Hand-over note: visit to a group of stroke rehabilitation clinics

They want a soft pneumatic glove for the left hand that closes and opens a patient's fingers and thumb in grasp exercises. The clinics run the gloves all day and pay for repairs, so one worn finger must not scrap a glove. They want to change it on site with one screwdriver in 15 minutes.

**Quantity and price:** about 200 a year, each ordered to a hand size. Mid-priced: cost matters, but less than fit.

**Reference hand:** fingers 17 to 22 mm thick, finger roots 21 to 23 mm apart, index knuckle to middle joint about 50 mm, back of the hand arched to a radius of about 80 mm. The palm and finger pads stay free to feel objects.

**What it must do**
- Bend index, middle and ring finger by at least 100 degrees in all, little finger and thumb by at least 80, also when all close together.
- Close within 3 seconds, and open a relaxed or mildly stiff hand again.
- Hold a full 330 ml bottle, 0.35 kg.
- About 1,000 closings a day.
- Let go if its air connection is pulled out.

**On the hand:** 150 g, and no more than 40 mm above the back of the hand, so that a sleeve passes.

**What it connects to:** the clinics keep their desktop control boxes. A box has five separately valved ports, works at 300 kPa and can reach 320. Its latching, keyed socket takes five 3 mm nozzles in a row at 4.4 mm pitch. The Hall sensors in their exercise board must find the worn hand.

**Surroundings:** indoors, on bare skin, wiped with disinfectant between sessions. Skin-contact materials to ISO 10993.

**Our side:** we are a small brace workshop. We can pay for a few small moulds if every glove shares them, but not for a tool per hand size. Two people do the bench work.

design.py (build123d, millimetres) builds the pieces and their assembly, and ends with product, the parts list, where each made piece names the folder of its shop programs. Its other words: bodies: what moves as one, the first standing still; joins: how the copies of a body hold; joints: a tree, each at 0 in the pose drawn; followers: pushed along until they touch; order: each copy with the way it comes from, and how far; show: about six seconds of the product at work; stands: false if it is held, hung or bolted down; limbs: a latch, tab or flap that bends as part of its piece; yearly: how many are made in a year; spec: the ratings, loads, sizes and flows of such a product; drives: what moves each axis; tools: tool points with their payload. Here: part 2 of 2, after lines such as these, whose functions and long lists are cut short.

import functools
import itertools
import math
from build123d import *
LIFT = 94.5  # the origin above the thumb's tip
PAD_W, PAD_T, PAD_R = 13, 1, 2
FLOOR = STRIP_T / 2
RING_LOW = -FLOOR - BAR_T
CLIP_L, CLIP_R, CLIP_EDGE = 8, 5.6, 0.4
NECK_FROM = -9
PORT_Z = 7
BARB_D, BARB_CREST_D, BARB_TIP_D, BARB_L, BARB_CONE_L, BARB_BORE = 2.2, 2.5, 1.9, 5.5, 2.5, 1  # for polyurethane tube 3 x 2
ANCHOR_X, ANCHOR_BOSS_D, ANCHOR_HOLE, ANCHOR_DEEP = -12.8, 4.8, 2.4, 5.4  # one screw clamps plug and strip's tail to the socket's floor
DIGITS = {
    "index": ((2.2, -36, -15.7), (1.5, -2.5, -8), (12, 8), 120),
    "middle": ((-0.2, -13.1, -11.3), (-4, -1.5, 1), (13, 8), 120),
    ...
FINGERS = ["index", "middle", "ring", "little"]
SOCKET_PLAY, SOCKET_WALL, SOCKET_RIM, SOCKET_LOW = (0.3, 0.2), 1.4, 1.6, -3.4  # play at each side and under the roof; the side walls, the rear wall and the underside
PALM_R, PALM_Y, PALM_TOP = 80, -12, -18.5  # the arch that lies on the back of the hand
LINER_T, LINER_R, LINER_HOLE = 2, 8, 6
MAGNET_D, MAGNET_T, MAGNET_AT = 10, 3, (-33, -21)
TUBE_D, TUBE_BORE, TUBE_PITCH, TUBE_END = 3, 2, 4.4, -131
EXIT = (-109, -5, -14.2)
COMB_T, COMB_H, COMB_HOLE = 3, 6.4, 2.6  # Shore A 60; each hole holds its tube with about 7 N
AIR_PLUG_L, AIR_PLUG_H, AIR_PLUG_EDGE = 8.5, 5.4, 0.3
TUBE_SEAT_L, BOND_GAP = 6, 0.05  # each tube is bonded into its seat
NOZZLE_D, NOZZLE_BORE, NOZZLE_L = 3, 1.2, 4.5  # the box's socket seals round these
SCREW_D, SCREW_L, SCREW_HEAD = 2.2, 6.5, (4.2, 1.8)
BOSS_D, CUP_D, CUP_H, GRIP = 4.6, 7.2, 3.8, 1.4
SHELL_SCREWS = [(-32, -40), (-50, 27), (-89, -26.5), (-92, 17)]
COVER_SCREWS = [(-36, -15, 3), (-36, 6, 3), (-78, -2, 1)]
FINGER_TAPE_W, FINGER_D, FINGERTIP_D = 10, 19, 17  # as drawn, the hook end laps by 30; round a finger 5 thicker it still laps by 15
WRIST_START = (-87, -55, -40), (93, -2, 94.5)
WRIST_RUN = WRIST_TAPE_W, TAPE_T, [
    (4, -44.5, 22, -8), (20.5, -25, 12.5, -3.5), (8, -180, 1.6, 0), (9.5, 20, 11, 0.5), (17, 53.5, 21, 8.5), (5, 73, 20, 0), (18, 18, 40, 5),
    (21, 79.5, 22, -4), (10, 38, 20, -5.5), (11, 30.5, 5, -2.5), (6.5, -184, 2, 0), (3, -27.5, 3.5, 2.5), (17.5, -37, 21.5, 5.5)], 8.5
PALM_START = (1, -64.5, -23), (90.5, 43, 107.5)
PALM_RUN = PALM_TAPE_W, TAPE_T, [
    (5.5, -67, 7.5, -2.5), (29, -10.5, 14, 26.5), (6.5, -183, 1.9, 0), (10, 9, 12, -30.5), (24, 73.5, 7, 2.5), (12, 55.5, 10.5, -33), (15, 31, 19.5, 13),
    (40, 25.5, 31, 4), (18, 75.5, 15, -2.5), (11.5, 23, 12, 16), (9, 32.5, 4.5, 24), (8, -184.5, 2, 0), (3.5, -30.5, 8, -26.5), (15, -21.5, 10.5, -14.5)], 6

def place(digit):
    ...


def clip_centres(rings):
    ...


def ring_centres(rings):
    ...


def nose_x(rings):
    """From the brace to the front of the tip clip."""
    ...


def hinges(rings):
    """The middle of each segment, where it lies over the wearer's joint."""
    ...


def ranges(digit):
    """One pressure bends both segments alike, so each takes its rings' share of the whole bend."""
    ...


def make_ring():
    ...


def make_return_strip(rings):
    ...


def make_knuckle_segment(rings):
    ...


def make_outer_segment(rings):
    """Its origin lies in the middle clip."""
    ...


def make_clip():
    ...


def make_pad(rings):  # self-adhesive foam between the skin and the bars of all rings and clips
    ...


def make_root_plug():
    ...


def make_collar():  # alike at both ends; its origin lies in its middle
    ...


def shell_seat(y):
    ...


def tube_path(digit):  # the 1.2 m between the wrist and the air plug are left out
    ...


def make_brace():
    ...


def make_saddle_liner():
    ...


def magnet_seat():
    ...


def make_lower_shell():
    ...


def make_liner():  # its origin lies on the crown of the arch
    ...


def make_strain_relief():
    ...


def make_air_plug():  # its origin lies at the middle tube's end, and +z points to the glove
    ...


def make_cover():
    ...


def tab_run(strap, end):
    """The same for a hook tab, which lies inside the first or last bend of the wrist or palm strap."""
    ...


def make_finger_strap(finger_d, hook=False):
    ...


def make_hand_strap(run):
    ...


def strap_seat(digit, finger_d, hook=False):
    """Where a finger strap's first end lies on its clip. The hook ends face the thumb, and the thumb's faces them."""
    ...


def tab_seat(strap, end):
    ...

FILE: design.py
# ======================================================================== bought
@functools.cache
def make_screw():
    with BuildPart() as screw:
        with BuildSketch(Plane.XZ):
            r, (d, h) = SCREW_D / 2, SCREW_HEAD
            Polygon((0, -SCREW_L), (0.2, -SCREW_L), (r, 1.8 - SCREW_L), (r, 0), (d / 2, 0), (d / 2, 1), (d / 3, h), (0, h), align=None)
        revolve(axis=Axis.Z)
        with BuildSketch(Plane.XY.offset(h)):
            Rectangle(2, 0.5)
            Rectangle(0.5, 2)
        extrude(amount=-1, mode=Mode.SUBTRACT)
    return screw.part


@functools.cache
def make_magnet():
    with BuildPart() as magnet:
        Cylinder(MAGNET_D / 2, MAGNET_T, align=(Align.CENTER, Align.CENTER, Align.MIN))
        chamfer(magnet.edges().filter_by(GeomType.CIRCLE), 0.2)
    return magnet.part


@functools.cache
def make_tube(digit):
    path = tube_path(digit)
    with BuildPart() as tube:
        with BuildSketch(Plane(path @ 0, z_dir=path % 0)):
            Circle(TUBE_D / 2)
            Circle(TUBE_BORE / 2, mode=Mode.SUBTRACT)
        sweep(path=path)
    return tube.part


# ======================================================================== assembly
HAND = Pos(0, 0, LIFT)
FROM_BELOW = Rot(180, 0, 0)


def on(digit, x=0):
    return HAND * place(digit) * Pos(x, 0, 0)


def rings_of(digit):
    return DIGITS[digit][2]


if __name__ == "__main__":
    assembly = Compound(children=[
        HAND * make_brace(),  # Brace-1
        HAND * make_cover(),  # Cover-1
        HAND * make_lower_shell(),  # Lower shell-1
        HAND * Pos(0, PALM_Y, PALM_TOP) * make_liner(),  # Liner-1
        on("thumb") * Pos(0, 0, SOCKET_LOW - LINER_T) * make_saddle_liner(),  # Saddle liner-1
        HAND * Pos(EXIT) * Pos(-COMB_T / 2, 0, 0) * Location(Plane.YZ) * make_strain_relief(),  # Strain relief-1
        HAND * Pos(TUBE_END, *EXIT[1:]) * Location(Plane.YZ) * make_air_plug(),  # Air plug-1
        HAND * Pos(*MAGNET_AT, magnet_seat()) * make_magnet(),  # Trigger magnet-1
        *[on(d) * make_knuckle_segment(12) for d in ("index", "ring")],  # MCP actuator body 12
        on("middle") * make_knuckle_segment(13),  # MCP actuator body 13-1
        on("little") * make_knuckle_segment(9),  # MCP actuator body 9-1
        on("thumb") * make_knuckle_segment(10),  # MCP actuator body 10-1
        *[on(d, clip_centres(rings_of(d))[0]) * make_outer_segment(8) for d in ("index", "middle", "ring")],  # PIP actuator body 8
        *[on(d, clip_centres(rings_of(d))[0]) * make_outer_segment(5) for d in ("little", "thumb")],  # PIP actuator body 5
        *[on(d) * make_return_strip((12, 8)) for d in ("index", "ring")],  # Return strip 20
        on("middle") * make_return_strip((13, 8)),  # Return strip 21-1
        on("little") * make_return_strip((9, 5)),  # Return strip 14-1
        on("thumb") * make_return_strip((10, 5)),  # Return strip 15-1
        *[on(d) * make_pad((12, 8)) for d in ("index", "ring")],  # Bottom pad 20
        on("middle") * make_pad((13, 8)),  # Bottom pad 21-1
        on("little") * make_pad((9, 5)),  # Bottom pad 14-1
        on("thumb") * make_pad((10, 5)),  # Bottom pad 15-1
        *[on(d, x) * make_ring() for d in DIGITS for x in ring_centres(rings_of(d))],  # Constraint ring
        *[on(d, x) * make_clip() for d in DIGITS for x in clip_centres(rings_of(d))],  # Finger clip
        *[on(d) * make_root_plug() for d in DIGITS],  # Root plug
        *[on(d, NECK_FROM / 2) * make_collar() for d in DIGITS],  # Root collar
        HAND * make_tube("index"),  # Index air tube-1
        HAND * make_tube("middle"),  # Middle air tube-1
        HAND * make_tube("ring"),  # Ring air tube-1
        HAND * make_tube("little"),  # Little air tube-1
        HAND * make_tube("thumb"),  # Thumb air tube-1
        *[on(d, clip_centres(rings_of(d))[d == "thumb"]) * strap_seat(d, FINGER_D) * make_finger_strap(FINGER_D) for d in DIGITS],  # Finger strap
        *[on(d, clip_centres(rings_of(d))[d == "thumb"]) * strap_seat(d, FINGER_D, True) * make_finger_strap(FINGER_D, True) for d in DIGITS],  # Finger hook end
        *[on(d, clip_centres(rings_of(d))[1]) * strap_seat(d, FINGERTIP_D) * make_finger_strap(FINGERTIP_D) for d in FINGERS],  # Fingertip strap
        *[on(d, clip_centres(rings_of(d))[1]) * strap_seat(d, FINGERTIP_D, True) * make_finger_strap(FINGERTIP_D, True) for d in FINGERS],  # Fingertip hook end
        HAND * Location(*WRIST_START) * make_hand_strap(WRIST_RUN),  # Wrist strap-1
        HAND * Location(*WRIST_START) * tab_seat(WRIST_RUN, 0) * make_hand_strap(tab_run(WRIST_RUN, 0)),  # Wrist hook tab radial-1
        HAND * Location(*WRIST_START) * tab_seat(WRIST_RUN, 1) * make_hand_strap(tab_run(WRIST_RUN, 1)),  # Wrist hook tab ulnar-1
        HAND * Location(*PALM_START) * make_hand_strap(PALM_RUN),  # Palm strap-1
        HAND * Location(*PALM_START) * tab_seat(PALM_RUN, 0) * make_hand_strap(tab_run(PALM_RUN, 0)),  # Palm hook tab radial-1
        HAND * Location(*PALM_START) * tab_seat(PALM_RUN, 1) * make_hand_strap(tab_run(PALM_RUN, 1)),  # Palm hook tab ulnar-1
        *[HAND * Pos(x, y, z - GRIP) * FROM_BELOW * make_screw() for x, y, z in COVER_SCREWS],  # Screw
        *[on(d, ANCHOR_X) * Pos(0, 0, -FLOOR - GRIP) * FROM_BELOW * make_screw() for d in DIGITS],  # Screw
        *[HAND * Pos(x, y, shell_seat(y) - GRIP) * FROM_BELOW * make_screw() for x, y in SHELL_SCREWS],  # Screw
    ])


# ======================================================================== product
def made(name, material, finish, **more):
    return {name: {"folder": name.lower().replace(" ", "_"), "material": material, "finish": finish, **more}}


def copy_of(digit, kind, size):
    """The name of the digit's copy of a piece that comes in several sizes."""
    alike = [d for d in DIGITS if size(DIGITS[d][2]) == size(DIGITS[digit][2])]
    return f"{kind} {size(DIGITS[digit][2])}-{alike.index(digit) + 1}"


def point(digit, x, z=0):
    return list((on(digit) * Pos(x, 0, z)).position)


def way(digit, *direction):
    return list((place(digit) * Pos(*direction)).position - place(digit).position)


WHITE, GREY_TAPE, HOOK_TAPE, NYLON = "#f1efe8", "#777977 fabric", "#8b909c fabric", "#8d8f90 plastic"
pieces = {
    **made("Brace", "PA12", "#8f9294 paint"),
    **made("Cover", "PA12", "#a5230f paint"),
    **made("Lower shell", "PA12", NYLON),
    **made("Liner", "foam", "#3a3b3d foam"),
    **made("Saddle liner", "foam", "#3a3b3d foam"),
    **made("Strain relief", "silicone", "#6c6e70 rubber"),
    **made("Air plug", "resin", "#3a3b3d plastic"),
    **made("Constraint ring", "PA6-GF30", "#f6f5f0 plastic"),
    **made("Finger clip", "PC-ABS", "#0b97a3 plastic"),
    **made("Root plug", "PA6", "white plastic"),
    **made("Root collar", "PA6-GF30", "#f6f5f0 plastic"),
    **made("Finger strap", "fabric", GREY_TAPE),
    **made("Fingertip strap", "fabric", GREY_TAPE),
    **made("Finger hook end", "fabric", HOOK_TAPE),
    **made("Fingertip hook end", "fabric", HOOK_TAPE),
    **{name: piece for strap in ("Wrist", "Palm") for side in ("radial", "ulnar") for name, piece in made(f"{strap} hook tab {side}", "fabric", HOOK_TAPE).items()},
    **made("Wrist strap", "fabric", GREY_TAPE),
    **made("Palm strap", "fabric", GREY_TAPE),
    "Trigger magnet": {"bought": f"MAGNET {MAGNET_D}x{MAGNET_T}"},
    "Screw": {"bought": f"TAPPING {SCREW_D}x{SCREW_L}", "finish": "stainless steel"},
}
# The worn unit has no electrics. Its desk-top control box is left out: two pumps (320 kPa), a three-way valve for each digit, pressure sensors and controller.
# The five tubes end in one keyed plug, which goes into the box one way only; pulled out, it vents all digits at once. A task board's Hall sensors find the magnet.
# Air goes from each valve by air plug, tube and root plug into the body's one chamber, and is vented the same way.
# The rings keep a body from swelling and the strip in its floor keeps that from stretching, so it curls.
# Strip and silicone are the return spring: they take more of the air's moment as the digit curls, and give it back when it is vented.
# The rated torque is what a fully curled digit has left at the working pressure; the peak is that of a straight, blocked digit at the pumps' pressure.
# Off the hand, the lips under the strip meet and stop the curl, and the clips' glued bars pass their thrust into the strip.
# At 320 kPa a ring's crown sees 23 MPa and its weld line 8. The end thrust, 59 N, goes from the nose into the strip by its hook and its bond, 12 wide all along;
# at the root one screw ties strip and plug to the socket's floor. A blocked digit presses its root on the socket's roof and floor with 30 to 50 N.
# The plug squeezes the neck's wall by 0.3, and by 0.5 at its crest, against a collar that opens 0.08 at 320 kPa; it goes in wet with RTV silicone sealant.
WORKING_BAR, PUMP_BAR, RATED, PEAK, STROKE_S = 3, 3.2, 0.17, 0.35, 2  # the stroke's time is an estimate
HINGE_Z = RING_LOW - PAD_T / 2
BOTTLE_KG = 0.35  # a full 330 ml bottle, shared by the five digits
bodies, joints, limbs, followers, joins, drives, tools, flows, loads, order = {"brace": ["Brace-1"]}, [], [], [], [], [], [], [], [], []
first_ring = 1
for n, digit in enumerate(DIGITS, 1):
    counts, (mcp_range, pip_range) = rings_of(digit), ranges(digit)
    knuckle, outer = copy_of(digit, "MCP actuator body", lambda c: c[0]), copy_of(digit, "PIP actuator body", lambda c: c[1])
    strip, pad = copy_of(digit, "Return strip", sum), copy_of(digit, "Bottom pad", sum)
    plug, collar, tube = f"Root plug-{n}", f"Root collar-{n}", f"{digit.title()} air tube-1"
    middle_clip, tip_clip = f"Finger clip-{2 * n - 1}", f"Finger clip-{2 * n}"
    straps = [[f"{size} strap-{n}", f"{size} hook end-{n}"] for size in ("Finger", "Fingertip")]
    straps = straps if digit in FINGERS else [[], straps[0]]
    rings = {f"Constraint ring-{first_ring + i}": x for i, x in enumerate(ring_centres(counts))}
    first_ring += len(rings)
    mcp_x, pip_x = hinges(counts)
    mcp, pip, axis = f"{digit} MCP", f"{digit} PIP", way(digit, 0, 1, 0)
    for copy in (knuckle, outer):
        pieces |= made(copy[:-2], "silicone", f"{WHITE} rubber")
    pieces |= made(pad[:-2], "foam", f"{WHITE} foam")
    pieces |= made(strip[:-2], "stainless spring steel 301", "stainless steel", flexible=True)
    pieces[tube[:-2]] = {"bought": "polyurethane air tube 3 x 2, 8 bar", "material": "TPU", "finish": "clear", "tube": TUBE_D}

    bodies["brace"] += [plug, collar]
    bodies[f"{digit} proximal"] = [knuckle, middle_clip, strip, pad, *straps[0], *(r for r, x in rings.items() if mcp_x < x < pip_x)]
    bodies[f"{digit} distal"] = [outer, tip_clip, *straps[1], *(r for r, x in rings.items() if x > pip_x)]
    joints += [
        {"name": mcp, "type": "hinge", "on": "brace", "moves": f"{digit} proximal", "at": point(digit, mcp_x, HINGE_Z), "axis": axis, "range": [0, mcp_range], "flexes": knuckle},
        {"name": pip, "type": "hinge", "on": f"{digit} proximal", "moves": f"{digit} distal", "at": point(digit, pip_x, HINGE_Z), "axis": axis, "range": [0, pip_range], "flexes": outer, "holds_by": "load"},
    ]
    for name, copy in (("strip", strip), ("pad", pad)):
        limbs += [
            {"name": f"{digit} {name} root", "of": copy, "box": [[-20, -10, -5], [mcp_x, 10, 12]], "at": point(digit, mcp_x, HINGE_Z), "axis": way(digit, 0, -1, 0), "range": [0, mcp_range + 1]},
            {"name": f"{digit} {name} tip", "of": copy, "box": [[pip_x, -10, -5], [120, 10, 12]], "at": point(digit, pip_x, HINGE_Z), "axis": axis, "range": [0, pip_range + 1]},
        ]
    for limb, against, toward in (("strip root", plug, -1), ("strip tip", [r for r, x in rings.items() if x > pip_x][1], 1), ("pad root", list(rings)[0], -1), ("pad tip", tip_clip, -1)):
        followers += [{"joint": f"{digit} {limb}", "between": [f"{digit} {limb}", against], "toward": toward}]
    joins += [[outer, strip, "overmould"], [knuckle, strip, "overmould"], [knuckle, outer, "overmould"], [plug, knuckle, "press"], [collar, knuckle, "press"], [tube, plug, "press"], [pad, middle_clip, "glue"]]
    joins += [[middle_clip, strip, "glue"], [tube, "Air plug-1", "glue"]]  # the tip clip's bar is glued to the strip likewise; the strip lies bare in both grooves
    joins += [[*strap, "sew"] for strap in straps if strap]
    drives += [{"joint": mcp, "by": [plug, knuckle], "rated": RATED, "peak": PEAK, "speed": mcp_range / STROKE_S}]
    tools += [{"on": tip_clip, "at": point(digit, clip_centres(counts)[1], RING_LOW), "payload_kg": BOTTLE_KG / len(DIGITS)}]
    flows += [{"of": "air", "bar": WORKING_BAR, "in": [TUBE_END + TUBE_SEAT_L - AIR_PLUG_L - NOZZLE_L + 1, *list((HAND * tube_path(digit)) @ 1)[1:]], "out": point(digit, nose_x(counts) - CLIP_L / 2, PORT_Z), "bore": BARB_BORE}]
    loads += [{"in": copy, "bar": PUMP_BAR} for copy in (plug, knuckle, outer)]
    above, below = way(digit, 0, 0, 1), way(digit, 0, 0, -1)
    order += [{"group": digit, "steps": [
        {"put": [strip]},
        {"put": [outer], "from": above, "travel": 20},  # the two shots
        {"put": [knuckle], "from": above, "travel": 20},
        # The body is sucked flat, and clips, rings and collar go on over its open root, the tip's first; none passes the nose
        {"put": [tip_clip], "along": outer},
        *({"put": [ring], "along": outer} for ring in reversed(list(rings)[counts[0]:])),
        {"put": [middle_clip], "along": knuckle},
        *({"put": [ring], "along": knuckle} for ring in reversed(list(rings)[:counts[0]])),
        {"put": [collar], "along": knuckle},
        {"put": [plug], "from": way(digit, -1, 0, 0), "travel": 20},
        {"put": [pad], "from": below, "travel": 10},
        *({"put": [tape_end], "in_place": "threaded"} for strap in straps for tape_end in strap),
    ]}]

UP, DOWN = [0, 0, 1], [0, 0, -1]
screws = iter(f"Screw-{i}" for i in itertools.count(1))
order += [
    {"put": ["Brace-1"]},
    {"put": ["Cover-1"], "from": UP, "travel": 30},
    {"put": [next(screws) for _ in COVER_SCREWS], "from": DOWN, "travel": 40},
    *(step for digit in DIGITS for step in ({"put": [f"@{digit}"], "from": way(digit, 1, 0, 0), "travel": 25}, {"put": [next(screws)], "from": way(digit, 0, 0, -1), "travel": 15})),
    {"put": ["Strain relief-1"], "from": DOWN, "travel": 20},
    *({"put": [f"{digit.title()} air tube-1"], "in_place": "threaded"} for digit in DIGITS),  # through the strain relief, and onto its barb
    {"put": ["Air plug-1"], "from": [-1, 0, 0], "travel": 10},
    {"group": "underside", "steps": [{"put": ["Lower shell-1"]}, {"put": ["Trigger magnet-1"], "from": UP, "travel": 10}, {"put": ["Liner-1"], "from": DOWN, "travel": 30}]},
    {"put": ["@underside"], "from": DOWN, "travel": 50},
    {"put": [next(screws) for _ in SHELL_SCREWS], "from": DOWN, "travel": 30},
    {"put": ["Saddle liner-1"], "from": way("thumb", 0, 0, -1), "travel": 15},
    *({"put": [f"{strap} {part}-1"], "in_place": "threaded"} for strap in ("Wrist", "Palm") for part in ("strap", "hook tab radial", "hook tab ulnar")),  # sewn beforehand
]
joins += [["Trigger magnet-1", "Lower shell-1", "glue"], ["Liner-1", "Lower shell-1", "glue"], ["Saddle liner-1", "Brace-1", "glue"]]

joins += [[f"{strap} hook tab {side}-1", f"{strap} strap-1", "sew"] for strap in ("Wrist", "Palm") for side in ("radial", "ulnar")]


def curl(**shares):
    """Each digit named is filled to that share of its full bend, and the others are vented."""
    return {f"{digit} {joint}": shares.get(digit, 0) * full for digit in DIGITS for joint, full in zip(("MCP", "PIP"), ranges(digit))}


product = {
    "name": "Soft pneumatic rehabilitation glove (robotic hand)",
    "yearly": 200,
    "pieces": pieces,
    "bodies": bodies,
    "joins": joins,
    "joints": joints,
    "limbs": limbs,
    "followers": followers,
    "drives": drives,
    "tools": tools,
    "order": order,
    "show": [
        {"move": curl(index=0.7, middle=0.7, ring=0.7, little=0.8, thumb=0.8), "seconds": 2},  # five-finger grasp
        {"move": curl(), "seconds": 2},
        {"move": curl(index=0.7, thumb=0.8), "seconds": 1.4},  # pinch
        {"move": curl(), "seconds": 1.4},
    ],
    "stands": False,
    "spec": {"grams": 150, "flows": flows, "loads": loads},
}
